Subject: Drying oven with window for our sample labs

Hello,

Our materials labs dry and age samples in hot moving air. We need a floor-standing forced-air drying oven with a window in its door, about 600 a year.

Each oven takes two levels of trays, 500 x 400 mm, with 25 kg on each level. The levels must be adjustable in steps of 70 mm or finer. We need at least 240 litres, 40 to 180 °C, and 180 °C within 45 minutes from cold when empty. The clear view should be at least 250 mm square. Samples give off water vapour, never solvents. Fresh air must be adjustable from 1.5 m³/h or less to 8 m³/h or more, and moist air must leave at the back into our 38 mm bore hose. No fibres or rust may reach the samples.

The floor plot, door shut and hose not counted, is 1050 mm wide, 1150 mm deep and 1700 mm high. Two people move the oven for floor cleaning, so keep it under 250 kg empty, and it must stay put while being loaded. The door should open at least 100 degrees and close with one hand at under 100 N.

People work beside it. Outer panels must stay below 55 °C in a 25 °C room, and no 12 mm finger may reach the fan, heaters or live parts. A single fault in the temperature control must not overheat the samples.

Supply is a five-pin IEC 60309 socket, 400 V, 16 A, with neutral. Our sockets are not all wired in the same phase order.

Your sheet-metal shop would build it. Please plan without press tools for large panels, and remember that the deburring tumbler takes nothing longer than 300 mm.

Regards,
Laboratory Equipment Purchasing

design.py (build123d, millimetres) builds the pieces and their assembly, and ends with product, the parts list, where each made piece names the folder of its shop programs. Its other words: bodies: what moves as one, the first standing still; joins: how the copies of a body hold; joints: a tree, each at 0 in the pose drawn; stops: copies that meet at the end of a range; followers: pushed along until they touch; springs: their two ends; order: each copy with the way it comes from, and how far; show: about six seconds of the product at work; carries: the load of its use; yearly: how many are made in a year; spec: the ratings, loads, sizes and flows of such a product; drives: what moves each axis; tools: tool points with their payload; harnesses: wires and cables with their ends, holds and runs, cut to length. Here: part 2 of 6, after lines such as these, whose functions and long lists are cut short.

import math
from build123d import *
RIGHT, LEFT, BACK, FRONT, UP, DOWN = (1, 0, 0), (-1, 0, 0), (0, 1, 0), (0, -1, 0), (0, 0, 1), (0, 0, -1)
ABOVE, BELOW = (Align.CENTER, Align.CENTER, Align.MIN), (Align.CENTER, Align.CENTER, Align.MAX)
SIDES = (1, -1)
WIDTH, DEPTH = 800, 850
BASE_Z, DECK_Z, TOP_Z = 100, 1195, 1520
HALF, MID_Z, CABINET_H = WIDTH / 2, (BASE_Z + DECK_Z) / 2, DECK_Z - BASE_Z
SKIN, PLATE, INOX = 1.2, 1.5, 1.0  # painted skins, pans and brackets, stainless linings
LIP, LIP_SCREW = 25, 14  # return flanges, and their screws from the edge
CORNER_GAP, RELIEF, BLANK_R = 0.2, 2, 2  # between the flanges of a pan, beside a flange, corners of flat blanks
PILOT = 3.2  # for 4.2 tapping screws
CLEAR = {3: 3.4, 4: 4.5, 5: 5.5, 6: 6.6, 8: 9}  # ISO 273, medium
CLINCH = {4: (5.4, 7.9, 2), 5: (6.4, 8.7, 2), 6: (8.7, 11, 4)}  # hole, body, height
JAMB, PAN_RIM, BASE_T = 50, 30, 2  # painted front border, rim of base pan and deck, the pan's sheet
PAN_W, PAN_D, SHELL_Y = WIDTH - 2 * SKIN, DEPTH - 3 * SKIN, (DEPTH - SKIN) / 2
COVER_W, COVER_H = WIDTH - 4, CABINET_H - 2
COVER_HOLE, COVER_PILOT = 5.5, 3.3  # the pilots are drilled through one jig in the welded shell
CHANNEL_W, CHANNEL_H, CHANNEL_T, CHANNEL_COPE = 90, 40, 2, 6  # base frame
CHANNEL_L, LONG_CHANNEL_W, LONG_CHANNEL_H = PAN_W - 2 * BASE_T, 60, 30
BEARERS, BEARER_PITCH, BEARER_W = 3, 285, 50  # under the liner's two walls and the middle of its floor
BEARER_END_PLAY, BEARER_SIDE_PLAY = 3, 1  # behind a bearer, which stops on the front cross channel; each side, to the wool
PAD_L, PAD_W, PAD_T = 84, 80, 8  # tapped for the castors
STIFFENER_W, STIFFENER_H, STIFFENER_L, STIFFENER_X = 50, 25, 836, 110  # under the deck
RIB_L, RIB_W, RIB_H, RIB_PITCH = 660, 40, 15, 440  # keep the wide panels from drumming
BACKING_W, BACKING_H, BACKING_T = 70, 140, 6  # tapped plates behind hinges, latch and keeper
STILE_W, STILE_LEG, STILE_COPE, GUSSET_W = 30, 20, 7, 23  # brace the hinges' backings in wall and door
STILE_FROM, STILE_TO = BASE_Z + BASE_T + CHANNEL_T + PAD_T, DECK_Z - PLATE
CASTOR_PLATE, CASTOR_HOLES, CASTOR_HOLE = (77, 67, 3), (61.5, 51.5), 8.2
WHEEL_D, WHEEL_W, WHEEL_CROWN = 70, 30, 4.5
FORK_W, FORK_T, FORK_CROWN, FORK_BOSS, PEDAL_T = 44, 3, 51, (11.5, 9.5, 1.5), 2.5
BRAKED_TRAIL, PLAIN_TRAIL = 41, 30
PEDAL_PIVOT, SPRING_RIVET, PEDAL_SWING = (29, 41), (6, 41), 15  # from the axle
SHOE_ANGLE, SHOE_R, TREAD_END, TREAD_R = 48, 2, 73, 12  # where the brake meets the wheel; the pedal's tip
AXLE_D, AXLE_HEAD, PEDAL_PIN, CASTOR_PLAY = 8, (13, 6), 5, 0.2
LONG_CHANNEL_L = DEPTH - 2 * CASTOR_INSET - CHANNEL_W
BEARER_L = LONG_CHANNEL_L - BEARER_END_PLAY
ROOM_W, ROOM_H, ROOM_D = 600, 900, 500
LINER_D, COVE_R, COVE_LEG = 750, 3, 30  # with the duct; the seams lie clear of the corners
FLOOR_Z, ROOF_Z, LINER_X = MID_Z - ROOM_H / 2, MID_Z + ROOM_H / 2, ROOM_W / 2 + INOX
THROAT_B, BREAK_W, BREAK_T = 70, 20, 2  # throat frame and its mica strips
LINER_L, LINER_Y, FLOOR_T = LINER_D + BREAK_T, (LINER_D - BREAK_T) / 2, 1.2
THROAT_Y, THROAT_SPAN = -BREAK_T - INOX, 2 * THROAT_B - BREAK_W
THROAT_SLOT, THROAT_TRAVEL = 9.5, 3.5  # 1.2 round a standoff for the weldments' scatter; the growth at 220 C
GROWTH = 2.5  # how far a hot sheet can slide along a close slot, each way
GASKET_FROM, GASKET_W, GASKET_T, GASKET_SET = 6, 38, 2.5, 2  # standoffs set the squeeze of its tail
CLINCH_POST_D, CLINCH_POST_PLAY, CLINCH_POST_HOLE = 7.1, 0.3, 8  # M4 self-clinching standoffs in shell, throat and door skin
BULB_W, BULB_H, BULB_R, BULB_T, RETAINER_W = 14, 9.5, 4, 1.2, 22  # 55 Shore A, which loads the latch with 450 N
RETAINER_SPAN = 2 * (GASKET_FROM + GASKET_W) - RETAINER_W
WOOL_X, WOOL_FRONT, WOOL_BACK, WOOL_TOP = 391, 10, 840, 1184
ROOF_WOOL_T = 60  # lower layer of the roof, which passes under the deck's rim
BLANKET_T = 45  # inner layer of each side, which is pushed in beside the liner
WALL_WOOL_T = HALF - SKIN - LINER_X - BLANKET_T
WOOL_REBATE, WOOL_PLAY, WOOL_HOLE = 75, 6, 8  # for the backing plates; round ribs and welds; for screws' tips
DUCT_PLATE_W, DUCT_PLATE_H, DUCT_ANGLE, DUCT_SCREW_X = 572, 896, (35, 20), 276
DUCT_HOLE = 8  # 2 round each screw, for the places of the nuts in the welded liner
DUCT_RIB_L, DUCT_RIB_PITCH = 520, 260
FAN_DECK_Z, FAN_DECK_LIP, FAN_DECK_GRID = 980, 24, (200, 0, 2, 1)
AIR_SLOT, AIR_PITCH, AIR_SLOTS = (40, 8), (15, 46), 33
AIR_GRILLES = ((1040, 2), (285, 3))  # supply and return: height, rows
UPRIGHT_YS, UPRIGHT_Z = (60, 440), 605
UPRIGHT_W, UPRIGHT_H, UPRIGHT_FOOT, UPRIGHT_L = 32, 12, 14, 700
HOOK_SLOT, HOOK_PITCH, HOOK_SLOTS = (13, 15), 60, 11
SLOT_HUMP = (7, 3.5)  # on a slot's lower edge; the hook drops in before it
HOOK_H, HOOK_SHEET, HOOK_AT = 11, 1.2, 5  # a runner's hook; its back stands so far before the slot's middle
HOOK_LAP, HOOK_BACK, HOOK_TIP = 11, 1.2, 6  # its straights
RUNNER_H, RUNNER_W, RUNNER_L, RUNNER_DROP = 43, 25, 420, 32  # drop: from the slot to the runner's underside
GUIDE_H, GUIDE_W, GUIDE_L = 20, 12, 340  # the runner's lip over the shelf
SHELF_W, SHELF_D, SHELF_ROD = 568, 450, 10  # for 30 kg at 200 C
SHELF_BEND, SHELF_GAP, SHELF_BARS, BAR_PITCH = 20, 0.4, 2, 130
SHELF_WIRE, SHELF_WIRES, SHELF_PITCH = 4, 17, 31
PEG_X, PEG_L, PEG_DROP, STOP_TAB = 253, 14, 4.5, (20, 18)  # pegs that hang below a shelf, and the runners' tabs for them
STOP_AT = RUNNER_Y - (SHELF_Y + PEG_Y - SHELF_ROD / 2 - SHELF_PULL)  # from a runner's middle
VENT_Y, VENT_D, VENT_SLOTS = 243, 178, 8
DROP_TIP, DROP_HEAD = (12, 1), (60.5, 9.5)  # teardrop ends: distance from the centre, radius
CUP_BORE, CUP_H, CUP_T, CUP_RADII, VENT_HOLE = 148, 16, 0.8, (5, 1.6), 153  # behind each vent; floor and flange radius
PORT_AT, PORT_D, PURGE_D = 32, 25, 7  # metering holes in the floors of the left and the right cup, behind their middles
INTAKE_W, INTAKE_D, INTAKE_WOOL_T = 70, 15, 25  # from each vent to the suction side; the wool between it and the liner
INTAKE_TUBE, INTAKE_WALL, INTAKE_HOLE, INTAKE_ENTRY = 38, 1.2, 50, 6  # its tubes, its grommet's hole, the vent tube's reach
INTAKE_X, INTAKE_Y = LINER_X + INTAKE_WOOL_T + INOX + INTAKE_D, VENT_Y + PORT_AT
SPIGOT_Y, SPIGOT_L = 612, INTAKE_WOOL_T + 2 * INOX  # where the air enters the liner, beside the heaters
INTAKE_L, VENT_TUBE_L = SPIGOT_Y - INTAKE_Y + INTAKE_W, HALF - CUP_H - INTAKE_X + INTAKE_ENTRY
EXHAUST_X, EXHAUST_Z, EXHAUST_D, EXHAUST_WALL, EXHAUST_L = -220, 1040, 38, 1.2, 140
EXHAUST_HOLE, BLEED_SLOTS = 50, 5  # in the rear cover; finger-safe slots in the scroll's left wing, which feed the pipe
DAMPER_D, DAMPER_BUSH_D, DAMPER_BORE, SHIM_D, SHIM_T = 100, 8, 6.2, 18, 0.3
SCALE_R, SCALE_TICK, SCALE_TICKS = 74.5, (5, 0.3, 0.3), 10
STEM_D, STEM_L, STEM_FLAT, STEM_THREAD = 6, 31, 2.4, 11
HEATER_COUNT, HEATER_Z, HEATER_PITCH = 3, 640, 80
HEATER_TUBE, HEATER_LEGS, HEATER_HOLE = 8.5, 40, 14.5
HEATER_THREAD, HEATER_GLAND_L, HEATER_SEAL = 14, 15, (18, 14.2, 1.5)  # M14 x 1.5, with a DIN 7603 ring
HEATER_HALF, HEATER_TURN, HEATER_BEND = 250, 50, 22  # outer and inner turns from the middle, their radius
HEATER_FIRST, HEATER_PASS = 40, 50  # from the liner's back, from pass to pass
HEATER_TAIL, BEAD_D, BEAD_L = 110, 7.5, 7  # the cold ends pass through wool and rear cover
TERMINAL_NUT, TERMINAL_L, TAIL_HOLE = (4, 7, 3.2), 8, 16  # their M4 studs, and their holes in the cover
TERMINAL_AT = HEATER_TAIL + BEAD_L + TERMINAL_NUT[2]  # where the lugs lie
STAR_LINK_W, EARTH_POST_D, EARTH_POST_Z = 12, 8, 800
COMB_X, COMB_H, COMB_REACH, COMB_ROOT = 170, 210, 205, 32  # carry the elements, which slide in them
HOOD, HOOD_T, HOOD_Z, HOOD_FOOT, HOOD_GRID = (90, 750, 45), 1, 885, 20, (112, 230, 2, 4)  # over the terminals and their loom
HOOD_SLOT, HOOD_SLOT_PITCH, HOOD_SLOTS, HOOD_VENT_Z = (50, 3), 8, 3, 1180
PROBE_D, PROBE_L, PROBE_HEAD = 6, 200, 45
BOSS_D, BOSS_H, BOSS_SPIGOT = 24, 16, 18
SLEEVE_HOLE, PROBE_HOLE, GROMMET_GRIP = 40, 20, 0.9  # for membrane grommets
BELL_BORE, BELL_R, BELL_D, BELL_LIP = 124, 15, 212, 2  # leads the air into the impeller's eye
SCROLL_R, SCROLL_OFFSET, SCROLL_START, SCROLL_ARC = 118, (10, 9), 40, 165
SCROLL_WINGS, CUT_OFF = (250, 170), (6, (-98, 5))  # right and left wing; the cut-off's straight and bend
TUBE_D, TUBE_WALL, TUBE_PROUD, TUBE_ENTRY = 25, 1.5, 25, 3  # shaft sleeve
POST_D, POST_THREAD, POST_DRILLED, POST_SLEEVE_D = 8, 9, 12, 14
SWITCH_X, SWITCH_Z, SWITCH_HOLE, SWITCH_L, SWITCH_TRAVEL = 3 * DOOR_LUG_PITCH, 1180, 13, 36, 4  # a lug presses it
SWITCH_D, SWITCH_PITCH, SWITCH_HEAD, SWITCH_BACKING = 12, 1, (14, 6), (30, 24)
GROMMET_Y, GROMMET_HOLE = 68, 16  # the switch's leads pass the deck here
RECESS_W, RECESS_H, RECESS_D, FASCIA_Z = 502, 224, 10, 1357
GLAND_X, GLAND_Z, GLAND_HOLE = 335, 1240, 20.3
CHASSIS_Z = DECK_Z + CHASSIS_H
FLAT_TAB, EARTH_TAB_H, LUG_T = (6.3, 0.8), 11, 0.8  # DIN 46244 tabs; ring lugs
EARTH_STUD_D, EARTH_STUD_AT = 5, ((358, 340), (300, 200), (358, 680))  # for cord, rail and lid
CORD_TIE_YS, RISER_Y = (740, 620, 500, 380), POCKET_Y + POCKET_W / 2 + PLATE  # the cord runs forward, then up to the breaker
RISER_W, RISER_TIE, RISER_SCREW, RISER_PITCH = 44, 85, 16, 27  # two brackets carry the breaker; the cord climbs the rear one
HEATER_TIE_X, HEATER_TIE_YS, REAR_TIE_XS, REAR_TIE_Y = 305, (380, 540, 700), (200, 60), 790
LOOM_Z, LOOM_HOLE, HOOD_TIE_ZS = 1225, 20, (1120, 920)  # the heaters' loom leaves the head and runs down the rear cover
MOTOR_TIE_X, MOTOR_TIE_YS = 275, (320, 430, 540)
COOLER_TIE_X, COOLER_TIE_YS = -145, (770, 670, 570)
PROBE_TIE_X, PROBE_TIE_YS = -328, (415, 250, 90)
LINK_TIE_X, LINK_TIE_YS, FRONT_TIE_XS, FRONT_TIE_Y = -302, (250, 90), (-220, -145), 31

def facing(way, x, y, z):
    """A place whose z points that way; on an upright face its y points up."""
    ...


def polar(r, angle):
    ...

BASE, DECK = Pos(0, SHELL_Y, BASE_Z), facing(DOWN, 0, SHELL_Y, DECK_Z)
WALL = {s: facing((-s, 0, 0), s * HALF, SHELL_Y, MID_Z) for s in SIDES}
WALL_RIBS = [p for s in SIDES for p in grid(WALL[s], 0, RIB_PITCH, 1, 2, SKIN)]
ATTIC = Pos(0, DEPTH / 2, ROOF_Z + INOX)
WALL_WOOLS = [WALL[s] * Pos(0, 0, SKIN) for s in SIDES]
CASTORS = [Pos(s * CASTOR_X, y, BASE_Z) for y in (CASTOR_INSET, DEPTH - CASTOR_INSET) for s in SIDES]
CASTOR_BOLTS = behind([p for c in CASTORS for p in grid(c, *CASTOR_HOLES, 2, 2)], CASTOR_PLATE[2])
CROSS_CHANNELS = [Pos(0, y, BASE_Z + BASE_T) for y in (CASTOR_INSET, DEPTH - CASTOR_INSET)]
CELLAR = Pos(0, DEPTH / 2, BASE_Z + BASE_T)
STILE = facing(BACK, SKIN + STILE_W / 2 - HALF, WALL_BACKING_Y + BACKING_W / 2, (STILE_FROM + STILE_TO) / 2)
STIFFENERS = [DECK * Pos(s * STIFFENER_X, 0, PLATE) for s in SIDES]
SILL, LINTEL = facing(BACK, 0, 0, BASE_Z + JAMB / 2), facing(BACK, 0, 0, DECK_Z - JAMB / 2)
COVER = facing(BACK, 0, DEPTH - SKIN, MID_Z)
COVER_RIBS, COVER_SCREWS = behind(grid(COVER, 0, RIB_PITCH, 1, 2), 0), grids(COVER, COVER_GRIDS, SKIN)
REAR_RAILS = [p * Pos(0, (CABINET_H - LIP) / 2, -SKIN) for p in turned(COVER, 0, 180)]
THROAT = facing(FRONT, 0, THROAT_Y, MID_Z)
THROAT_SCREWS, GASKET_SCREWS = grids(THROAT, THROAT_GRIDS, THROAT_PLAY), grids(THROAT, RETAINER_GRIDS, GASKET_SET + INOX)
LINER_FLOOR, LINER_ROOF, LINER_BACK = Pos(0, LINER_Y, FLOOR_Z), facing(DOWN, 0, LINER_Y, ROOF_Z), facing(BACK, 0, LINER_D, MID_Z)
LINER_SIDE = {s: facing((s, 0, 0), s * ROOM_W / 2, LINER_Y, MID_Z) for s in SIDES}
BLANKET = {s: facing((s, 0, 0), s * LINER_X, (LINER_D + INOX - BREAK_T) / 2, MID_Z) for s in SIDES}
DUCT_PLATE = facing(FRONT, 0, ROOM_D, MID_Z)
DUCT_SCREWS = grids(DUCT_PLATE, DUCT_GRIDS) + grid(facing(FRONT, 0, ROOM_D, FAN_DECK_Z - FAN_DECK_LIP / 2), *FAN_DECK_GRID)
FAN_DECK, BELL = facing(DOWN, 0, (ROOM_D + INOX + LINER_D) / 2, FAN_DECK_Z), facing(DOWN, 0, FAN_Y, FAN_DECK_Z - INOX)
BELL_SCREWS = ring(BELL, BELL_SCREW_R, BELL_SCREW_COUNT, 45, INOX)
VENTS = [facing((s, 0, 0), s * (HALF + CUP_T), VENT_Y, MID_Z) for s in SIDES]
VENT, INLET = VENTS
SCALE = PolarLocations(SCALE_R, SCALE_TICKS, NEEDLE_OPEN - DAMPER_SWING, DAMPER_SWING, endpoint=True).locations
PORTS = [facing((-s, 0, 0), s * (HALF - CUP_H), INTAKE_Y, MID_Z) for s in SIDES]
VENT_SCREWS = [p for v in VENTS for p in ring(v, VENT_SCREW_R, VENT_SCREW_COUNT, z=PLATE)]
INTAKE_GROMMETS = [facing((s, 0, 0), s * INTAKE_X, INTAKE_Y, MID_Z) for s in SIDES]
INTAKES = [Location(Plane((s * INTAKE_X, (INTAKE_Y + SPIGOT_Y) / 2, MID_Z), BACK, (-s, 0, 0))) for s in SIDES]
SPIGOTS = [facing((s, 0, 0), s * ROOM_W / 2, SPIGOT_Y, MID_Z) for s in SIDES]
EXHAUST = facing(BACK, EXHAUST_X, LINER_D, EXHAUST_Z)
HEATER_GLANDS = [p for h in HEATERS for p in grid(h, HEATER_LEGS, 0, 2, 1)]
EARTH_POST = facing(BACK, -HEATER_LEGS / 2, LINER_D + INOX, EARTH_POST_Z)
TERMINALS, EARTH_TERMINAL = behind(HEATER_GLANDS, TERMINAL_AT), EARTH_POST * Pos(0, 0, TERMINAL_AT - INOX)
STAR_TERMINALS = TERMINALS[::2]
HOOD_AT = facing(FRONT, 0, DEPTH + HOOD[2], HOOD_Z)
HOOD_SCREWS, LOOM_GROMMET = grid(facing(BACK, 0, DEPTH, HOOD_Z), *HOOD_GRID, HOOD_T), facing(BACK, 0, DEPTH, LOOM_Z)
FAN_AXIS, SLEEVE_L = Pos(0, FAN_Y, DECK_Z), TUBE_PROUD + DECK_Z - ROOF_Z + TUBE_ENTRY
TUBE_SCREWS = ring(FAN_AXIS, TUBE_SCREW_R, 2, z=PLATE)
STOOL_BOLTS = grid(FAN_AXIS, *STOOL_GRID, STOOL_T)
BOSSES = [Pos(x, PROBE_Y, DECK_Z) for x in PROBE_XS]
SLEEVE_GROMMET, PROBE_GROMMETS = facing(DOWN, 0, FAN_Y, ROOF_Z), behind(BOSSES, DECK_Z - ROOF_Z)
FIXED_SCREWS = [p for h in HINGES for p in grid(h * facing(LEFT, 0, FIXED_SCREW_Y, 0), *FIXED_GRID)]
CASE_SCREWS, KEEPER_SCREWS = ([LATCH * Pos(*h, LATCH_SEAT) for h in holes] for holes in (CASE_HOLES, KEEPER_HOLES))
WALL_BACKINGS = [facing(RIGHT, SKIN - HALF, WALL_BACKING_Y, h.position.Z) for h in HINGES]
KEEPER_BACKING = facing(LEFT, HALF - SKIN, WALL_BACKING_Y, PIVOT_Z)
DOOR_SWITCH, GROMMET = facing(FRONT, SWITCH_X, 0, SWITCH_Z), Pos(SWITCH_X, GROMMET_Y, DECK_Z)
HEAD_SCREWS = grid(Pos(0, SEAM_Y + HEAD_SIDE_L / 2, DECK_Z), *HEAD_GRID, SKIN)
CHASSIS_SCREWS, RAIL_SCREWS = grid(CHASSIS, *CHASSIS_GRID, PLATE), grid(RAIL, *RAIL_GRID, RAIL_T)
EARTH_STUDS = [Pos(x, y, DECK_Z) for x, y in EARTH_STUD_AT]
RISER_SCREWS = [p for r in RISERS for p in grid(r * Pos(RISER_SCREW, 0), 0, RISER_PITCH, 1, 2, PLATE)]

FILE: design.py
TIES = {  # mounts for cable ties; the cable runs along their y
    "cord": [Pos(GLAND_X, y, DECK_Z) for y in CORD_TIE_YS],
    "heaters": [Pos(HEATER_TIE_X, y, DECK_Z) for y in HEATER_TIE_YS] + [Pos(x, REAR_TIE_Y, DECK_Z) * Rot(0, 0, 90) for x in REAR_TIE_XS],
    "hood": [facing(BACK, 0, DEPTH, z) for z in HOOD_TIE_ZS],
    "motor": [Pos(MOTOR_TIE_X, y, DECK_Z) for y in MOTOR_TIE_YS],
    "cooler": [Pos(COOLER_TIE_X, y, DECK_Z) for y in COOLER_TIE_YS],
    "probe": [Pos(PROBE_TIE_X, y, CHASSIS_Z) for y in PROBE_TIE_YS],
    "link": [Pos(LINK_TIE_X, y, CHASSIS_Z) for y in LINK_TIE_YS] + [Pos(x, FRONT_TIE_Y, DECK_Z + PLATE) * Rot(0, 0, 90)
                                                                    for x in FRONT_TIE_XS],
    "riser": [facing(BACK, GLAND_X, RISER_Y, z) for z in (DECK_Z + RISER_TIE, FASCIA_Z)],
}
TIE_MOUNTS = [p for places in TIES.values() for p in places]


# ---- Features that many pieces share
def drill(seat, places, d, reach=16):
    """Holes in the piece that sits at seat, one under each fastener."""
    with Locations(*[seat.inverse() * p for p in places]):
        Cylinder(d / 2, 2 * reach, mode=Mode.SUBTRACT)


def growth_slots(seat, places, fixed, d, inward=GROWTH, outward=GROWTH):
    """Slots in the sketch of a hot sheet, one under each fastener; they reach so far toward and away from the spot from which it grows."""
    for p in places:
        at = (seat.inverse() * p).position
        angle = math.degrees(math.atan2(at.Y - fixed[1], at.X - fixed[0]))
        with Locations(Vector(at.X, at.Y) + polar((outward - inward) / 2, angle)):
            SlotCenterToCenter(inward + outward, d, angle, mode=Mode.SUBTRACT)


def strip(start, heading, steps, t):
    """The section of a bent strip along its middle line: a step is a straight length, or (angle to the left, inside radius)."""
    at, edges = Vector(start), []
    edges.append(Edge.make_line(at + polar(t / 2, heading + 90), at - polar(t / 2, heading + 90)))
    for step in steps:
        if isinstance(step, tuple):
            angle, r = step
            spoke = heading - math.copysign(90, angle)
            centre = at - polar(r + t / 2, spoke)
            edges += [Edge.make_three_point_arc(*[centre + polar(q, spoke + angle * k / 2) for k in range(3)]) for q in (r, r + t)]
            at, heading = centre + polar(r + t / 2, spoke + angle), heading + angle
        else:
            edges += [Edge.make_line(p, p + polar(step, heading)) for p in (at + polar(s * t / 2, heading + 90) for s in SIDES)]
            at += polar(step, heading)
    edges.append(Edge.make_line(at + polar(t / 2, heading + 90), at - polar(t / 2, heading + 90)))
    return Face(Wire.combine(edges, 1e-5)[0])


def folded(start, heading, steps, t, length):
    """Adds a strip whose section lies in x, z and whose bends run along y."""
    extrude(Plane.XZ * strip(start, heading, steps, t), length / 2, both=True)


def pan(w, h, t, right=0, top=0, left=0, bottom=0, inset=0):
    """A sheet w x h overall on z = 0, with flanges of those heights bent up at radius t; top and bottom stop inset short of the ends.
    Four flanges close their corners over round reliefs."""
    x0, x1, y0, y1 = -w / 2 + 2 * t * bool(left), w / 2 - 2 * t * bool(right), -h / 2 + 2 * t * bool(bottom), h / 2 - 2 * t * bool(top)
    x, y, across, deep = (x0 + x1) / 2, (y0 + y1) / 2, x1 - x0, y1 - y0
    relief, reach = (t / 2, t - CORNER_GAP) if right and top and left and bottom else (0, 0)
    with BuildPart() as sheet:
        with Locations((x, y)):
            Box(across, deep, t, align=ABOVE)
        if relief:
            with GridLocations(across, deep, 2, 2):
                Hole(relief)
        for high, root, out, length in ((right, (x1, y), RIGHT, deep), (top, (x, y1), BACK, across - 2 * inset),
                                        (left, (x0, y), LEFT, deep), (bottom, (x, y0), FRONT, across - 2 * inset)):
            if high:
                side = Plane(root, out, Vector(out).cross(Vector(UP)))
                extrude(side * strip((0, t / 2), 0, [(90, t)], t), length / 2 - relief, both=True)
                extrude(side * strip((1.5 * t, 2 * t), 90, [high - 2 * t], t), length / 2 + reach, both=True)
    return sheet.part


def hat(w, h, foot, t, length):
    """Adds a hat section, w x h outside, that stands on its two feet."""
    up, down = (90, t), (-90, t)
    folded((-w / 2 - foot, t / 2), 0, [foot - t, up, h - 4 * t, down, w - 4 * t, down, h - 4 * t, up, foot - t], t, length)


def mitre(half_w, half_h):
    """Cuts a frame's member on the +x side to 45 degrees through the frame's corners."""
    corners = [(half_w + u, s * (half_h + u), -50) for u, s in ((-50, -1), (50, -1), (50, 1), (-50, 1))]
    extrude(Face(Wire.make_polygon(corners)), 100, UP, mode=Mode.INTERSECT)


def hexagon(af, h, z=0):
    """Adds a hexagon of that size across flats."""
    extrude(Face(Wire.make_polygon([polar(af / math.sqrt(3), 60 * k) + Vector(0, 0, z) for k in range(6)])), h, UP)


def make_flat(w, h, t, seat=None, places=(), d=0):
    with BuildPart() as flat:
        Box(w, h, t, align=ABOVE)
        if places:
            drill(seat, places, d, 30)
    return flat.part


def end_edges(turning):
    """The rims of a turned piece's two end faces."""
    levels = turning.edges().filter_by(GeomType.CIRCLE).group_by(Axis.Z)
    return levels[0] + levels[-1]


def make_tube(d, bore, length, bevel=0):
    with BuildPart() as tube:
        Cylinder(d / 2, length, align=ABOVE)
        Hole(bore / 2)
        if bevel:
            chamfer(end_edges(tube), bevel)
    return tube.part


# ---- Base and shell
def make_base_pan():
    with BuildPart() as base:
        add(pan(PAN_W, PAN_D, BASE_T, *[PAN_RIM] * 4))
        drill(BASE, CASTOR_BOLTS, CLEAR[8])
        drill(BASE, COVER_SCREWS, COVER_PILOT)
    return base.part


def make_cross_channel():
    """Its legs are welded to the pan's rim and carry the walls; its web is coped for the pan's bends."""
    with BuildPart() as channel:
        add(pan(CHANNEL_L, CHANNEL_W, CHANNEL_T, top=CHANNEL_H, bottom=CHANNEL_H))
        with GridLocations(CHANNEL_L, 0, 2, 1):
            Box(CHANNEL_COPE, CHANNEL_W, CHANNEL_COPE, align=ABOVE, mode=Mode.SUBTRACT)
        drill(CROSS_CHANNELS[0], CASTOR_BOLTS, CLEAR[8])
    return channel.part


def make_long_channel():
    return pan(LONG_CHANNEL_W, LONG_CHANNEL_L, CHANNEL_T, right=LONG_CHANNEL_H, left=LONG_CHANNEL_H)


def make_castor_pad():
    return make_flat(PAD_L, PAD_W, PAD_T, CASTORS[0], CASTOR_BOLTS, 8)


def make_side_panel(side):
    front, rear = ("right", "left")[::side]
    with BuildPart() as panel:
        add(pan(DEPTH - SKIN, CABINET_H, SKIN, **{front: JAMB, rear: LIP}))
        drill(WALL[side], VENTS, VENT_HOLE)
        drill(WALL[side], VENT_SCREWS, PILOT)
        drill(WALL[side], COVER_SCREWS, COVER_PILOT)
        drill(WALL[side], THROAT_SCREWS, CLINCH_POST_D)
        drill(WALL[side], *((KEEPER_SCREWS, CLEAR[5]) if side > 0 else (FIXED_SCREWS, CLEAR[6])))
    return panel.part


def make_right_panel():
    return make_side_panel(1)


def make_left_panel():
    return make_side_panel(-1)


def make_deck():
    with BuildPart() as deck:
        add(pan(PAN_W, PAN_D, PLATE, *[PAN_RIM] * 4))
        drill(DECK, [FAN_AXIS], TUBE_D + 2)
        drill(DECK, TUBE_SCREWS + RISER_SCREWS + TIE_MOUNTS, PILOT)
        drill(DECK, COVER_SCREWS, COVER_PILOT)
        drill(DECK, HEAD_SCREWS + CHASSIS_SCREWS, CLINCH[5][0])
        drill(DECK, STOOL_BOLTS, CLEAR[6])
        drill(DECK, BOSSES, BOSS_SPIGOT + 0.2)
        drill(DECK, [DOOR_SWITCH], SWITCH_HOLE)
        drill(DECK, [GROMMET], GROMMET_HOLE)
        drill(DECK, EARTH_STUDS, EARTH_STUD_D)
    return deck.part


def make_deck_stiffener():
    with BuildPart() as stiffener:
        add(pan(STIFFENER_W, STIFFENER_L, CHANNEL_T, right=STIFFENER_H, left=STIFFENER_H))
        drill(STIFFENERS[0], STOOL_BOLTS, CLINCH[6][0])
    return stiffener.part


def make_panel_rib():
    return pan(RIB_L, RIB_W, SKIN, top=RIB_H, bottom=RIB_H)


def make_sill():
    return make_flat(WIDTH - 2 * JAMB, JAMB, SKIN, SILL, THROAT_SCREWS, CLINCH_POST_D)


def make_lintel():
    with BuildPart() as lintel:
        Box(WIDTH - 2 * JAMB, JAMB, SKIN, align=ABOVE)
        drill(LINTEL, THROAT_SCREWS, CLINCH_POST_D)
        drill(LINTEL, [DOOR_SWITCH], SWITCH_HOLE)
    return lintel.part


def make_rear_rail():
    return make_flat(WIDTH - 2 * LIP, LIP, SKIN, REAR_RAILS[0], COVER_SCREWS, COVER_PILOT)


def make_rear_cover():
    with BuildPart() as cover:
        Box(COVER_W, COVER_H, SKIN, align=ABOVE)
        drill(COVER, COVER_SCREWS, COVER_HOLE)
        drill(COVER, HOOD_SCREWS + TIES["hood"], PILOT)
        drill(COVER, [*TERMINALS, EARTH_TERMINAL], TAIL_HOLE, HEATER_TAIL)
        drill(COVER, [EXHAUST], EXHAUST_HOLE, EXHAUST_L)
    return cover.part


def make_wall_backing():
    return make_flat(BACKING_W, BACKING_H, BACKING_T, WALL_BACKINGS[0], FIXED_SCREWS, 6)


def make_keeper_backing():
    return make_flat(BACKING_W, BACKING_H, BACKING_T, KEEPER_BACKING, KEEPER_SCREWS, 5)


def make_switch_backing():
    """The door switch screws into it from the front, and so is changed with the liner in place."""
    return make_flat(*SWITCH_BACKING, BACKING_T, DOOR_SWITCH, [DOOR_SWITCH], SWITCH_D)


def make_hinge_stile():
    """Hands the moment of a door that is pushed against its stop to deck and base; its ends are coped for their rims."""
    with BuildPart() as stile:
        add(pan(STILE_W, STILE_TO - STILE_FROM, SKIN, *[STILE_LEG] * 3, inset=STILE_COPE - 2 * SKIN))  # the top tab lies under the deck
        with Locations((STILE_W / 2, 0)), GridLocations(0, STILE_TO - STILE_FROM, 1, 2):
            Box(2 * STILE_COPE, 2 * PAN_RIM, STILE_LEG, align=ABOVE, mode=Mode.SUBTRACT)
    return stile.part


def make_castor_plate():
    with BuildPart() as plate:
        Box(*CASTOR_PLATE, align=BELOW)
        fillet(plate.edges().filter_by(Axis.Z), 6)
        with GridLocations(*CASTOR_HOLES, 2, 2):
            Hole(CASTOR_HOLE / 2)
        with BuildSketch(Plane.XZ):  # upper race and king pin
            Polygon((0, -1), (20, -1), (20, -3), (25, -8), (5, -8), (5, -17.2), (8, -17.2), (6, -19.5), (0, -19.5), align=None)
        revolve(axis=Axis.Z)
    return plate.part


def castor_fork(trail, edge):
    """About the axle, which is z; y is up, the swivel lies at -x, and edge is the trailing edge."""
    with BuildPart() as fork:
        with BuildSketch():
            with BuildLine():
                FilletPolyline((12, 0), *edge, radius=7)
                Polyline(edge[-1], (-trail - 28, FORK_CROWN), (-trail - 28, FORK_CROWN - 7), polar(12, 220))
                ThreePointArc(polar(12, 220), (0, -12), (12, 0))
            make_face()
        extrude(amount=FORK_W / 2, both=True)
        with Locations((0, FORK_CROWN - FORK_T - 100), (114, 0)):  # open between the legs and over the pedal
            Box(200, 200, FORK_W - 2 * FORK_T, mode=Mode.SUBTRACT)
        with Locations(Pos(-trail, FORK_CROWN) * Rot(-90, 0, 0)):  # lower race
            Cone(27, 25, 6, align=ABOVE)
            Cylinder(5.1, 20, mode=Mode.SUBTRACT)
        with Locations(Pos(0, 0, FORK_W / 2), facing(DOWN, 0, 0, -FORK_W / 2)):  # bosses pressed out of the legs
            Cone(*FORK_BOSS, align=ABOVE)
        seat = FORK_W / 2 + FORK_BOSS[2]
        with Locations((0, 0, seat)):  # axle bolt and its nut
            Cylinder(AXLE_D / 2, 2 * seat + 1.5 * AXLE_HEAD[1], align=BELOW)
        hexagon(*AXLE_HEAD, seat)
        hexagon(*AXLE_HEAD, -seat - AXLE_HEAD[1])
    return fork.part


def make_castor_fork():
    with BuildPart() as fork:
        add(castor_fork(BRAKED_TRAIL, [(12, 26), (38, 28), (39, FORK_CROWN)]))
        with BuildSketch():  # hood over the brake's spring
            with BuildLine():
                hood = SagittaArc((-14, FORK_CROWN), (14, FORK_CROWN), 4.5)
                Line(hood @ 0, hood @ 1)
            make_face()
        extrude(amount=FORK_W / 2 - FORK_T, both=True)
        with Locations(PEDAL_PIVOT, SPRING_RIVET):
            Cylinder(PEDAL_PIN / 2, FORK_W)
            with Locations(Pos(0, 0, FORK_W / 2), facing(DOWN, 0, 0, -FORK_W / 2)):  # the rivets' heads
                Cone(4, 2.5, 1.5, align=ABOVE)
    return fork.part


def make_rear_castor_fork():
    return castor_fork(PLAIN_TRAIL, [(12, 20), (0, FORK_CROWN)])


def make_castor_wheel():
    rim, side = WHEEL_D / 2 - WHEEL_CROWN, WHEEL_W / 2
    with BuildPart() as wheel:
        with BuildSketch(Plane.XZ) as section:
            with BuildLine():
                Polyline((rim, side), (0, side), (0, -side), (rim, -side))
                ThreePointArc((rim, -side), (WHEEL_D / 2, 0), (rim, side))
            make_face()
            fillet(section.vertices().group_by(Axis.X)[-1], 5)
        revolve(axis=Axis.Z)
        with Locations((0, 0, side), (0, 0, -side)):
            Cylinder(17, 3, mode=Mode.SUBTRACT)
        Cylinder(11, FORK_W - 2 * FORK_T - 2 * CASTOR_PLAY)
        Hole((AXLE_D + CASTOR_PLAY) / 2)
    return wheel.part


def make_castor_pedal():
    wide = FORK_W - 2 * FORK_T - 4 * CASTOR_PLAY
    shoe = Vector(PEDAL_PIVOT) + (polar(WHEEL_D / 2 + SHOE_R, SHOE_ANGLE) - Vector(PEDAL_PIVOT)).rotate(Axis.Z, PEDAL_SWING)
    with BuildPart() as pedal:
        with BuildSketch():
            add(strip((16, 50), 3, [12, (8, 6), 3, (-30, 24), 33], PEDAL_T))
            Polygon((25, 50), (25, 41), shoe - Vector(1.5, 0), shoe + Vector(1.5, 0), (34, 41), (34, 52), align=None)
            with Locations(shoe):
                Circle(SHOE_R)
            with Locations(PEDAL_PIVOT):
                Circle((PEDAL_PIN + CASTOR_PLAY) / 2, mode=Mode.SUBTRACT)
        extrude(amount=wide / 2, both=True)
        with BuildSketch(Plane.XY.offset(-wide / 2), Plane.XY.offset(wide / 2 - 2 * PEDAL_T)):  # turned-down edges
            Polygon((34, 52), (41, 52), (74, 41), (72, 37), (48, 43), (34, 43), align=None)
        extrude(amount=2 * PEDAL_T, dir=UP)
        with BuildSketch(Plane.XZ):  # rounded tread
            RectangleRounded(2 * TREAD_END, wide + CASTOR_PLAY, TREAD_R)
        extrude(amount=-80, mode=Mode.INTERSECT)
    return pedal.part


# ---- Insulation
def rib_grooves(seat, ribs):
    with Locations(*[seat.inverse() * p for p in ribs]):
        Box(RIB_L + WOOL_PLAY, RIB_W + 2 * WOOL_PLAY, RIB_H, align=ABOVE, mode=Mode.SUBTRACT)


def stile_groove(slab, seat):
    with BuildPart() as wool:
        add(slab)
        with Locations(seat.inverse() * STILE * Pos(0, 0, STILE_LEG / 2)):
            Box(STILE_W + WOOL_PLAY, CABINET_H, STILE_LEG + WOOL_PLAY, mode=Mode.SUBTRACT)
    return wool.part


def make_bearer():
    return make_flat(BEARER_W, BEARER_L, FLOOR_Z - INOX - BASE_Z - BASE_T - CHANNEL_T)


def make_floor_wool():
    with BuildPart() as wool:
        Box(WOOL_X, WOOL_BACK - WOOL_FRONT, FLOOR_Z - INOX - BASE_Z - BASE_T, align=(Align.MIN, Align.CENTER, Align.MIN))
        with GridLocations(0, LONG_CHANNEL_L + 2 * CHANNEL_W, 1, 2):
            Box(WIDTH, 2 * CHANNEL_W, CHANNEL_H, align=ABOVE, mode=Mode.SUBTRACT)
        with GridLocations(BEARER_PITCH, 0, BEARERS, 1):
            Box(LONG_CHANNEL_W, DEPTH, LONG_CHANNEL_H, align=ABOVE, mode=Mode.SUBTRACT)
            Box(BEARER_W + 2 * BEARER_SIDE_PLAY, LONG_CHANNEL_L, 300, mode=Mode.SUBTRACT)
            with GridLocations(0, LONG_CHANNEL_L, 1, 2):  # over the channels' welds
                Box(LONG_CHANNEL_W + 2 * WOOL_PLAY, 2 * WOOL_PLAY, LONG_CHANNEL_H + WOOL_PLAY, align=ABOVE, mode=Mode.SUBTRACT)
    return wool.part

def make_side_wool():
    with BuildPart() as wool:
        Box(PAN_D, ROOM_H + 2 * INOX, WALL_WOOL_T, align=ABOVE)
        chamfer(wool.edges().filter_by(Axis.Y).group_by(Axis.Z)[0], 3)
        with Locations((0, ROOM_H / 2, WALL_WOOL_T)):  # its head stands inside the deck's rim
            Box(WOOL_BACK - WOOL_FRONT, WOOL_TOP - ROOF_Z, WOOL_X - LINER_X - BLANKET_T, align=(Align.CENTER, Align.MIN, Align.MAX))
        with Locations((PAN_D / 2, 0)):  # rebate for the backing plates
            Box(2 * WOOL_REBATE, 2 * ROOM_H, 2 * BACKING_T + 8, mode=Mode.SUBTRACT)
        rib_grooves(WALL_WOOLS[0], WALL_RIBS)
        drill(WALL_WOOLS[0], VENTS, VENT_HOLE, CUP_H + WOOL_PLAY / 2)
        drill(WALL_WOOLS[0], PORTS, INTAKE_TUBE + 1, 120)
        drill(WALL_WOOLS[0], VENT_SCREWS + COVER_SCREWS, WOOL_HOLE)
    return wool.part


def make_hinge_floor_wool():
    return stile_groove(make_floor_wool(), CELLAR * Rot(0, 0, 180))


def make_hinge_side_wool():
    slab = stile_groove(mirror(make_side_wool(), Plane.YZ), WALL_WOOLS[1])
    with BuildPart() as wool:
        add(slab)
        drill(WALL_WOOLS[1], [INLET], 2 * WOOL_HOLE, STEM_L)  # room for the damper's nut
    return wool.part


def make_right_liner_wool():
    with BuildPart() as wool:
        Box(LINER_D + INOX + BREAK_T, ROOM_H + 2 * INOX, BLANKET_T, align=ABOVE)
        with Locations((0, -ROOM_H / 2)):  # gives way to the floor's thicker edge
            Box(DEPTH, 2 * COVE_LEG, FLOOR_T - INOX, align=ABOVE, mode=Mode.SUBTRACT)
        with Locations(BLANKET[1].inverse() * INTAKES[0] * Pos(-INTAKE_L / 2, 0)):  # straddles the duct, from behind
            Box(2 * INTAKE_L, INTAKE_W + WOOL_PLAY, 2 * BLANKET_T, mode=Mode.SUBTRACT)
        drill(BLANKET[1], GASKET_SCREWS, WOOL_HOLE)
    return wool.part


def make_left_liner_wool():
    return mirror(make_right_liner_wool(), Plane.YZ)


def make_intake_wool():
    """Keeps the cold duct off the working space's wall, and fills the blanket's slot in front of it."""
    with BuildPart() as wool:
        with Locations((INTAKE_L / 2, 0)):
            Box(SPIGOT_Y + INTAKE_W / 2 - WOOL_FRONT, INTAKE_W + WOOL_PLAY, INTAKE_X - LINER_X, align=(Align.MAX, Align.CENTER, Align.MIN))
        Box(INTAKE_L, INTAKE_W + WOOL_PLAY, INTAKE_D + INOX, align=ABOVE, mode=Mode.SUBTRACT)
        drill(INTAKES[0], SPIGOTS, INTAKE_TUBE, BLANKET_T)
    return wool.part


def make_deck_wool():
    with BuildPart() as wool:
        with Locations((0, 0, ROOF_WOOL_T)):
            Box(2 * (LINER_X + BLANKET_T), WOOL_BACK - WOOL_FRONT, DECK_Z - PLATE - ROOF_Z - INOX - ROOF_WOOL_T, align=ABOVE)
        with Locations(*[ATTIC.inverse() * p for p in STIFFENERS]):
            Box(STIFFENER_W + WOOL_PLAY, DEPTH, STIFFENER_H, align=ABOVE, mode=Mode.SUBTRACT)
        with Locations(ATTIC.inverse() * DOOR_SWITCH):
            Box(36, 50, 2 * GROMMET_Y + 40, mode=Mode.SUBTRACT)
        drill(ATTIC, [FAN_AXIS], TUBE_D + 1, 120)
        drill(ATTIC, BOSSES, PROBE_D + 1, 120)
        drill(ATTIC, TUBE_SCREWS + RISER_SCREWS + TIE_MOUNTS + CHASSIS_SCREWS, 1.5 * WOOL_HOLE, 12)
    return wool.part


def roof_wool(side):
    with BuildPart() as wool:
        with Locations((side * (LINER_X + BLANKET_T) / 2, 0)):
            Box(LINER_X + BLANKET_T, WOOL_BACK - WOOL_FRONT, ROOF_WOOL_T, align=ABOVE)
        drill(ATTIC, [FAN_AXIS], TUBE_D + 1, 120)
        drill(ATTIC, BOSSES, PROBE_D + 1, 120)
        drill(ATTIC, [SLEEVE_GROMMET], SLEEVE_HOLE + 8, 5)
        drill(ATTIC, PROBE_GROMMETS, PROBE_HOLE + 8, 5)
    return wool.part


def make_right_roof_wool():
    return roof_wool(1)


def make_left_roof_wool():
    return roof_wool(-1)


def make_rear_wool():
    seat = LINER_BACK * Pos(0, 0, INOX)
    with BuildPart() as wool:
        Box(2 * (LINER_X + BLANKET_T), ROOM_H + 2 * INOX, WOOL_BACK - LINER_D - INOX, align=ABOVE)
        rib_grooves(seat, COVER_RIBS)
        drill(seat, [*HEATER_GLANDS, EARTH_POST], HEATER_TUBE + 1, HEATER_TAIL)
        drill(seat, [*HEATER_GLANDS, EARTH_POST], 2 * HEATER_THREAD, HEATER_GLAND_L + 1)  # over the nuts and the post's weld
        drill(seat, [EXHAUST], EXHAUST_D + 1, EXHAUST_L)
    return wool.part


# ---- Liner, gasket and air duct
def make_throat():
    """Its close slot at the foot centres the liner; the wide ones let it grow from there."""
    datum = min(THROAT_SCREWS, key=lambda p: abs(p.position.X) + p.position.Z)
    with BuildPart() as throat:
        with BuildSketch():
            RectangleRounded(ROOM_W + 2 * THROAT_B, ROOM_H + 2 * THROAT_B, BLANK_R)
            RectangleRounded(ROOM_W, ROOM_H, COVE_R, mode=Mode.SUBTRACT)
            growth_slots(THROAT, [datum], (0, -ROOM_H / 2), CLINCH_POST_D + CLINCH_POST_PLAY)
            growth_slots(THROAT, [p for p in THROAT_SCREWS if p is not datum], (0, -ROOM_H / 2), THROAT_SLOT, THROAT_TRAVEL, 0)
        extrude(amount=-INOX)
        drill(THROAT, GASKET_SCREWS, CLINCH_POST_D)
    return throat.part


def liner_side(side):
    return make_flat(LINER_L, ROOM_H - 2 * COVE_LEG, INOX, LINER_SIDE[side], SPIGOTS, INTAKE_TUBE + 0.1)


def make_liner_right():
    return liner_side(1)


def make_liner_left():
    return liner_side(-1)


def make_intake_duct():
    """A shallow pan, seal-welded by its rim to its lid."""
    with BuildPart() as duct:
        add(pan(INTAKE_L, INTAKE_W, INOX, *[INTAKE_D] * 4))
        drill(INTAKES[0], INTAKE_GROMMETS, INTAKE_HOLE)
    return duct.part


def make_intake_lid():
    return make_flat(INTAKE_L, INTAKE_W, INOX, INTAKES[0] * Pos(0, 0, INTAKE_D), SPIGOTS, INTAKE_TUBE + 0.1)


def make_intake_spigot():
    """The only metal between an intake duct and the liner; it lies behind the duct plate."""
    return make_tube(INTAKE_TUBE, INTAKE_TUBE - 2 * INTAKE_WALL, SPIGOT_L)


def liner_tray(t):
    """Its outer face lies flush with the edge of the back."""
    with BuildPart() as tray:
        leg, cove = COVE_LEG + INOX - t - COVE_R, (90, COVE_R)
        folded((-(ROOM_W + t) / 2, COVE_LEG), -90, [leg, cove, ROOM_W - 2 * COVE_R, cove, leg], t, LINER_L)
    return tray.part


def make_liner_floor():
    """The walls stand on its upturned edges, which hand the shelves' load down to the bearers."""
    return liner_tray(FLOOR_T)


def make_liner_roof():
    with BuildPart() as roof:
        add(liner_tray(INOX))
        drill(LINER_ROOF, [SLEEVE_GROMMET], SLEEVE_HOLE)
        drill(LINER_ROOF, PROBE_GROMMETS, PROBE_HOLE)
    return roof.part


def make_liner_back():
    with BuildPart() as back:
        with BuildSketch():
            RectangleRounded(ROOM_W + 2 * INOX, ROOM_H + 2 * INOX, COVE_R + INOX)
        extrude(amount=INOX)
        drill(LINER_BACK, HEATER_GLANDS, HEATER_HOLE)
        drill(LINER_BACK, [EXHAUST], EXHAUST_D + 0.1)
    return back.part


def make_exhaust_pipe():
    """Seal-welded into the liner, so no vapour gets into the wool; its end takes a hose."""
    return make_tube(EXHAUST_D, EXHAUST_D - 2 * EXHAUST_WALL, EXHAUST_L)


def frame_strip(turn, span, length, wide, t, places, d, seat=THROAT):
    """A flat strip on the +x side of a frame that is span between the strips' middles."""
    with BuildPart() as bar:
        with Locations((span / 2, 0)):
            Box(wide, length, t, align=ABOVE)
        drill(seat * Rot(0, 0, turn), places, d)
    return bar.part


def make_long_thermal_break():
    return frame_strip(0, ROOM_W + THROAT_SPAN, ROOM_H + THROAT_SPAN + BREAK_W, BREAK_W, BREAK_T, THROAT_SCREWS, CLINCH_POST_HOLE)


def make_short_thermal_break():
    return frame_strip(90, ROOM_H + THROAT_SPAN, ROOM_W + THROAT_SPAN - BREAK_W - 1, BREAK_W, BREAK_T, THROAT_SCREWS, CLINCH_POST_HOLE)


def make_long_retainer():
    return frame_strip(0, ROOM_W + RETAINER_SPAN, ROOM_H + RETAINER_SPAN + RETAINER_W, RETAINER_W, INOX, GASKET_SCREWS, CLEAR[4])


def make_short_retainer():
    return frame_strip(90, ROOM_H + RETAINER_SPAN, ROOM_W + RETAINER_SPAN - RETAINER_W - 1, RETAINER_W, INOX, GASKET_SCREWS, CLEAR[4])


def gasket_section():
    """P profile at its free height, from the bulb outward; the shut door squeezes the bulb by a quarter."""
    with BuildSketch(Plane.XZ) as section:
        with Locations((BULB_W / 2, 0)):
            Rectangle(GASKET_W - BULB_W / 2, GASKET_T, align=Align.MIN)
        with Locations((BULB_W / 2, BULB_H / 2)):
            RectangleRounded(BULB_W, BULB_H, BULB_R)
            RectangleRounded(BULB_W - 2 * BULB_T, BULB_H - 2 * BULB_T, BULB_R - BULB_T, mode=Mode.SUBTRACT)
    return section.sketch.face()


def gasket_length(turn, across, along):
    section = Pos(across / 2 + GASKET_FROM, 0) * gasket_section()
    with BuildPart() as gasket:
        extrude(section, along, both=True)
        mitre(across / 2, along / 2)
        drill(THROAT * Rot(0, 0, turn), GASKET_SCREWS, CLINCH_POST_HOLE)
    return gasket.part


def make_long_gasket():
    return gasket_length(0, ROOM_W, ROOM_H)


def make_short_gasket():
    return gasket_length(90, ROOM_H, ROOM_W)


def make_duct_angle():
    face, leg = DUCT_ANGLE
    with BuildPart() as angle:
        folded((ROOM_W / 2 - face, -1.5 * INOX), 0, [face - 2 * INOX, (-90, INOX), leg - 2 * INOX], INOX, ROOM_H - 2 * COVE_R)
        drill(DUCT_PLATE, DUCT_SCREWS, CLINCH[4][0])
    return angle.part


def make_duct_plate():
    with BuildPart() as plate:
        with BuildSketch():
            RectangleRounded(DUCT_PLATE_W, DUCT_PLATE_H, BLANK_R)
        extrude(amount=-INOX)
        drill(DUCT_PLATE, DUCT_SCREWS, DUCT_HOLE)
        with BuildSketch():
            for z, rows in AIR_GRILLES:
                with Locations((0, z - MID_Z)), GridLocations(*AIR_PITCH, AIR_SLOTS, rows):
                    SlotOverall(*AIR_SLOT, rotation=90)
        extrude(amount=-INOX, mode=Mode.SUBTRACT)
    return plate.part


def make_duct_rib():
    return pan(DUCT_RIB_L, RIB_W, INOX, top=RIB_H, bottom=RIB_H)


def make_inlet_deck():
    with BuildPart() as deck:
        add(pan(ROOM_W - 2 * INOX, LINER_D - ROOM_D - INOX, INOX, top=FAN_DECK_LIP, bottom=FAN_DECK_LIP, inset=DUCT_ANGLE[0]))
        drill(FAN_DECK, [BELL], BELL_BORE + 2 * (BELL_R + INOX))
        drill(FAN_DECK, DUCT_SCREWS + BELL_SCREWS, CLINCH[4][0])
    return deck.part


def make_inlet_bell():
    """Its flange lies under the inlet deck, and its throat reaches into the impeller."""
    with BuildPart() as bell:
        with BuildSketch(Plane.XZ):
            add(strip((BELL_D / 2, INOX / 2), 180, [(BELL_D - BELL_BORE) / 2 - BELL_R, (90, BELL_R - INOX), (-90, BELL_LIP)], INOX))
        revolve(axis=Axis.Z)
        drill(BELL, BELL_SCREWS, CLEAR[4])
    return bell.part


def make_scroll():
    """Right wing, volute, cut-off and left wing, about the wheel's axis."""
    right, left = SCROLL_WINGS
    with BuildPart() as scroll:
        start = Vector(SCROLL_OFFSET) + polar(SCROLL_R, SCROLL_START) + polar(right, SCROLL_START - 90)
        extrude(strip(start, SCROLL_START + 90, [right, (SCROLL_ARC, SCROLL_R), *CUT_OFF, left], INOX), ROOF_Z - FAN_DECK_Z, UP)
        wing = scroll.faces().filter_by(GeomType.PLANE).filter_by(lambda f: f.center().X < 0).sort_by(SortBy.AREA)[-1]
        with BuildSketch(Plane(wing.center(), UP, wing.normal_at())), GridLocations(0, AIR_PITCH[0], 1, BLEED_SLOTS):
            SlotOverall(*AIR_SLOT)
        extrude(amount=-INOX, mode=Mode.SUBTRACT)
    return scroll.part


def make_element_comb():
    with BuildPart() as comb:
        folded((LIP, PLATE / 2), 180, [LIP - 1.5 * PLATE, (-90, PLATE), COMB_REACH - 2 * PLATE], PLATE, COMB_H)
        with Locations((0, 0, COMB_ROOT)), GridLocations(0, HEATER_PITCH, 1, HEATER_COUNT):
            Box(10, HEATER_TUBE + 0.5, COMB_REACH, align=ABOVE, mode=Mode.SUBTRACT)
    return comb.part


def make_terminal_hood():
    """Room air comes in by the slots of its floor, rises past the terminals and leaves by those of its back."""
    (w, h, deep), t = HOOD, HOOD_T
    with BuildPart() as hood:
        add(pan(w, h, t, deep - 2 * t, deep, deep - 2 * t, deep))
        for s in SIDES:
            folded((s * (w - t) / 2, deep - 2 * t), 90, [(-s * 90, t), HOOD_FOOT - t], t, h - 2 * (t + CORNER_GAP))
        with BuildSketch(Plane((0, HOOD_VENT_Z - HOOD_Z, 0)), Plane((0, -h / 2, deep / 2), RIGHT, BACK)):
            with GridLocations(0, HOOD_SLOT_PITCH, 1, HOOD_SLOTS):
                SlotOverall(*HOOD_SLOT)
        extrude(amount=t, mode=Mode.SUBTRACT)
        drill(HOOD_AT, HOOD_SCREWS, CLEAR[5])
    return hood.part


def make_heater():
    xs = [HEATER_LEGS / 2, HEATER_HALF, HEATER_HALF, HEATER_TURN, HEATER_TURN, HEATER_HALF, HEATER_HALF]
    half = [(xs[0], -HEATER_TAIL), *[(x, HEATER_FIRST + k // 2 * HEATER_PASS) for k, x in enumerate(xs)]]
    with BuildPart() as heater:
        with BuildLine(Plane.XZ) as path:
            FilletPolyline(*half, *[(-x, z) for x, z in half[::-1]], radius=HEATER_BEND)
        with BuildSketch(Plane((xs[0], 0, -HEATER_TAIL))):
            Circle(HEATER_TUBE / 2)
        sweep(path=path.wire())
        with BuildSketch(Plane.XY.offset(HEATER_SEAL[2])), GridLocations(HEATER_LEGS, 0, 2, 1):  # collars on the sealing rings
            RegularPolygon(9.5, 6, major_radius=False)
        extrude(amount=5)
        with Locations((0, 0, -HEATER_GLAND_L)), GridLocations(HEATER_LEGS, 0, 2, 1):
            Cylinder(HEATER_THREAD / 2, HEATER_GLAND_L + HEATER_SEAL[2], align=ABOVE)
    return heater.part


def make_terminal_bead():
    """Seals a cold end of the sheath, and keeps the live stud off it."""
    with BuildPart() as bead, Locations((0, 0, -HEATER_TAIL)):
        Cylinder(BEAD_D / 2, BEAD_L, align=BELOW)
    return bead.part


def make_terminal_stud():
    """A spanner holds its collar while the nut is tightened."""
    d, af, high = TERMINAL_NUT
    with BuildPart() as stud:
        hexagon(af, high, -high)
        Cylinder(d / 2, TERMINAL_L, align=ABOVE)
    return stud.part


def make_star_link():
    with BuildPart() as link:
        with BuildSketch():
            SlotCenterToCenter((HEATER_COUNT - 1) * HEATER_PITCH, STAR_LINK_W, rotation=90)
        extrude(amount=LUG_T)
        drill(STAR_TERMINALS[1], STAR_TERMINALS, CLEAR[4])
    return link.part


def make_earth_post():
    """Brings the liner's earth out through the wool."""
    with BuildPart() as post:
        Cylinder(EARTH_POST_D / 2, TERMINAL_AT - INOX, align=ABOVE)
        with Locations((0, 0, TERMINAL_AT - INOX)):  # M4
            Cylinder(2, 2 * POST_THREAD, mode=Mode.SUBTRACT)
            Cylinder(1.65, 2 * POST_DRILLED, mode=Mode.SUBTRACT)
    return post.part


# ---- Shelves
def make_upright():
    with BuildPart() as upright:
        hat(UPRIGHT_W, UPRIGHT_H, UPRIGHT_FOOT, PLATE, UPRIGHT_L)
        with BuildSketch(), GridLocations(0, HOOK_PITCH, 1, HOOK_SLOTS):
            Rectangle(*HOOK_SLOT)
            with Locations((0, (SLOT_HUMP[1] - HOOK_SLOT[1]) / 2)):
                Rectangle(*SLOT_HUMP, mode=Mode.SUBTRACT)
        extrude(amount=UPRIGHT_H, mode=Mode.SUBTRACT)
    return upright.part


def make_runner():
    """An angle with a notched ear for each hook, folded over the shelf's frame between the ears. The front tab of its ledge stops the
    shelf while the load still stands behind the front hook; lifted at the front, the shelf passes it."""
    root, upward = GUIDE_H - 2 * PLATE - RUNNER_DROP, (Align.CENTER, Align.MIN, Align.MIN)
    with BuildPart() as runner:
        with Locations((0, RUNNER_H / 2 - RUNNER_DROP)):
            add(pan(RUNNER_L, RUNNER_H, PLATE, bottom=RUNNER_W))
        with Locations((0, root)):
            Box(GUIDE_L, RUNNER_H, PLATE, align=upward, mode=Mode.SUBTRACT)
        with Locations((0, root - PLATE)), GridLocations(GUIDE_L + RELIEF, 0, 2, 1):
            Box(RELIEF, RUNNER_H, PLATE, align=upward, mode=Mode.SUBTRACT)
        extrude(Plane.YZ * strip((root, PLATE / 2), 0, [(90, PLATE), GUIDE_W - 2 * PLATE], PLATE), GUIDE_L / 2, both=True)
        with GridLocations(UPRIGHT_YS[1] - UPRIGHT_YS[0], 0, 2, 1):
            Box(2 * HOOK_AT + 3 * HOOK_SHEET, HOOK_H, PLATE, align=upward, mode=Mode.SUBTRACT)
        with Locations((0, -RUNNER_DROP, RUNNER_W)), GridLocations(2 * STOP_AT + STOP_TAB[0], 0, 2, 1):
            Box(STOP_TAB[0], PLATE, STOP_TAB[1], align=upward)
    return runner.part


def make_runner_hook():
    """Its tip points forward behind the upright's face, so neither a lift nor a pull on the shelf frees it."""
    bend = (90, HOOK_SHEET)
    with BuildPart() as clip:
        folded((HOOK_AT + 1.5 * HOOK_SHEET + HOOK_LAP, PLATE + HOOK_SHEET / 2), 180, [HOOK_LAP, bend, HOOK_BACK, bend, HOOK_TIP],
               HOOK_SHEET, HOOK_H)
    return clip.part


def make_shelf_frame():
    x, y = (SHELF_W - SHELF_ROD) / 2, (SHELF_D - SHELF_ROD) / 2
    with BuildPart() as frame:
        with BuildLine() as path:  # butt-welded at the right, where the runner carries it
            FilletPolyline((x, SHELF_GAP), (x, y), (-x, y), (-x, -y), (x, -y), (x, 0), radius=SHELF_BEND)
        with BuildSketch(Plane((x, SHELF_GAP, 0), z_dir=BACK)):
            Circle(SHELF_ROD / 2)
        sweep(path=path.wire())
    return frame.part


def make_shelf_bar():
    with BuildPart() as bar:
        Cylinder(SHELF_ROD / 2, SHELF_W - 2 * SHELF_ROD, rotation=(0, 90, 0))
    return bar.part


def make_shelf_peg():
    with BuildPart() as peg:
        Cylinder(SHELF_ROD / 2, PEG_L, align=ABOVE)
    return peg.part


def make_shelf_rod():
    with BuildPart() as wire:
        Cylinder(SHELF_WIRE / 2, SHELF_D - 2, rotation=(90, 0, 0))
    return wire.part


# ---- Vents
def teardrop(tip_at, tip, head_at, head):
    """Two circles of those radii and the tangents between them."""
    along = Vector(head_at) - Vector(tip_at)
    way, flank = math.degrees(math.atan2(along.Y, along.X)), 90 + math.degrees(math.asin((head - tip) / along.length))
    with BuildSketch() as drop:
        with BuildLine():
            big, small = CenterArc(head_at, head, way - flank, 2 * flank), CenterArc(tip_at, tip, way + flank, 360 - 2 * flank)
            Line(big @ 1, small @ 0)
            Line(small @ 1, big @ 0)
        make_face()
    return drop.sketch


def make_vent_plate():
    (near, tip), (far, head) = DROP_TIP, DROP_HEAD
    slot = teardrop((near, 0), tip, (far, 0), head)
    with BuildPart() as plate:
        with BuildSketch():
            Circle(VENT_D / 2)
            with PolarLocations(0, VENT_SLOTS):
                add(slot, mode=Mode.SUBTRACT)
        extrude(amount=PLATE)
        drill(VENT, VENT_SCREWS, CLEAR[4])
    return plate.part


def inlet_blank():
    with BuildPart() as plate:
        add(make_vent_plate())
        Hole(DAMPER_BUSH_D / 2 + 0.1)
    return plate.part


def make_inlet_plate():
    with BuildPart() as plate:
        add(inlet_blank())
        with Locations((0, 0, PLATE)), Locations(*SCALE):  # the damper's scale, about 1 m3/h a tick
            Box(*SCALE_TICK, align=BELOW, mode=Mode.SUBTRACT)
    return plate.part


def metering_cup(seat, port):
    """Its flange lies under the vent's plate; it gathers the slots' air into the port, behind which the tube is welded."""
    floor, flange = CUP_RADII
    with BuildPart() as cup:
        with BuildSketch(Plane.XZ):
            add(strip((VENT_D / 2, -CUP_T / 2), 180, [(VENT_D - CUP_BORE) / 2 - flange - CUP_T, (90, flange),
                                                      CUP_H - floor - flange - CUP_T, (-90, floor), CUP_BORE / 2 - floor], CUP_T))
        revolve(axis=Axis.Z)
        drill(seat, PORTS, port)
        drill(seat, VENT_SCREWS, CLEAR[4])
    return cup.part


def make_vent_cup():
    return metering_cup(VENT, PURGE_D)
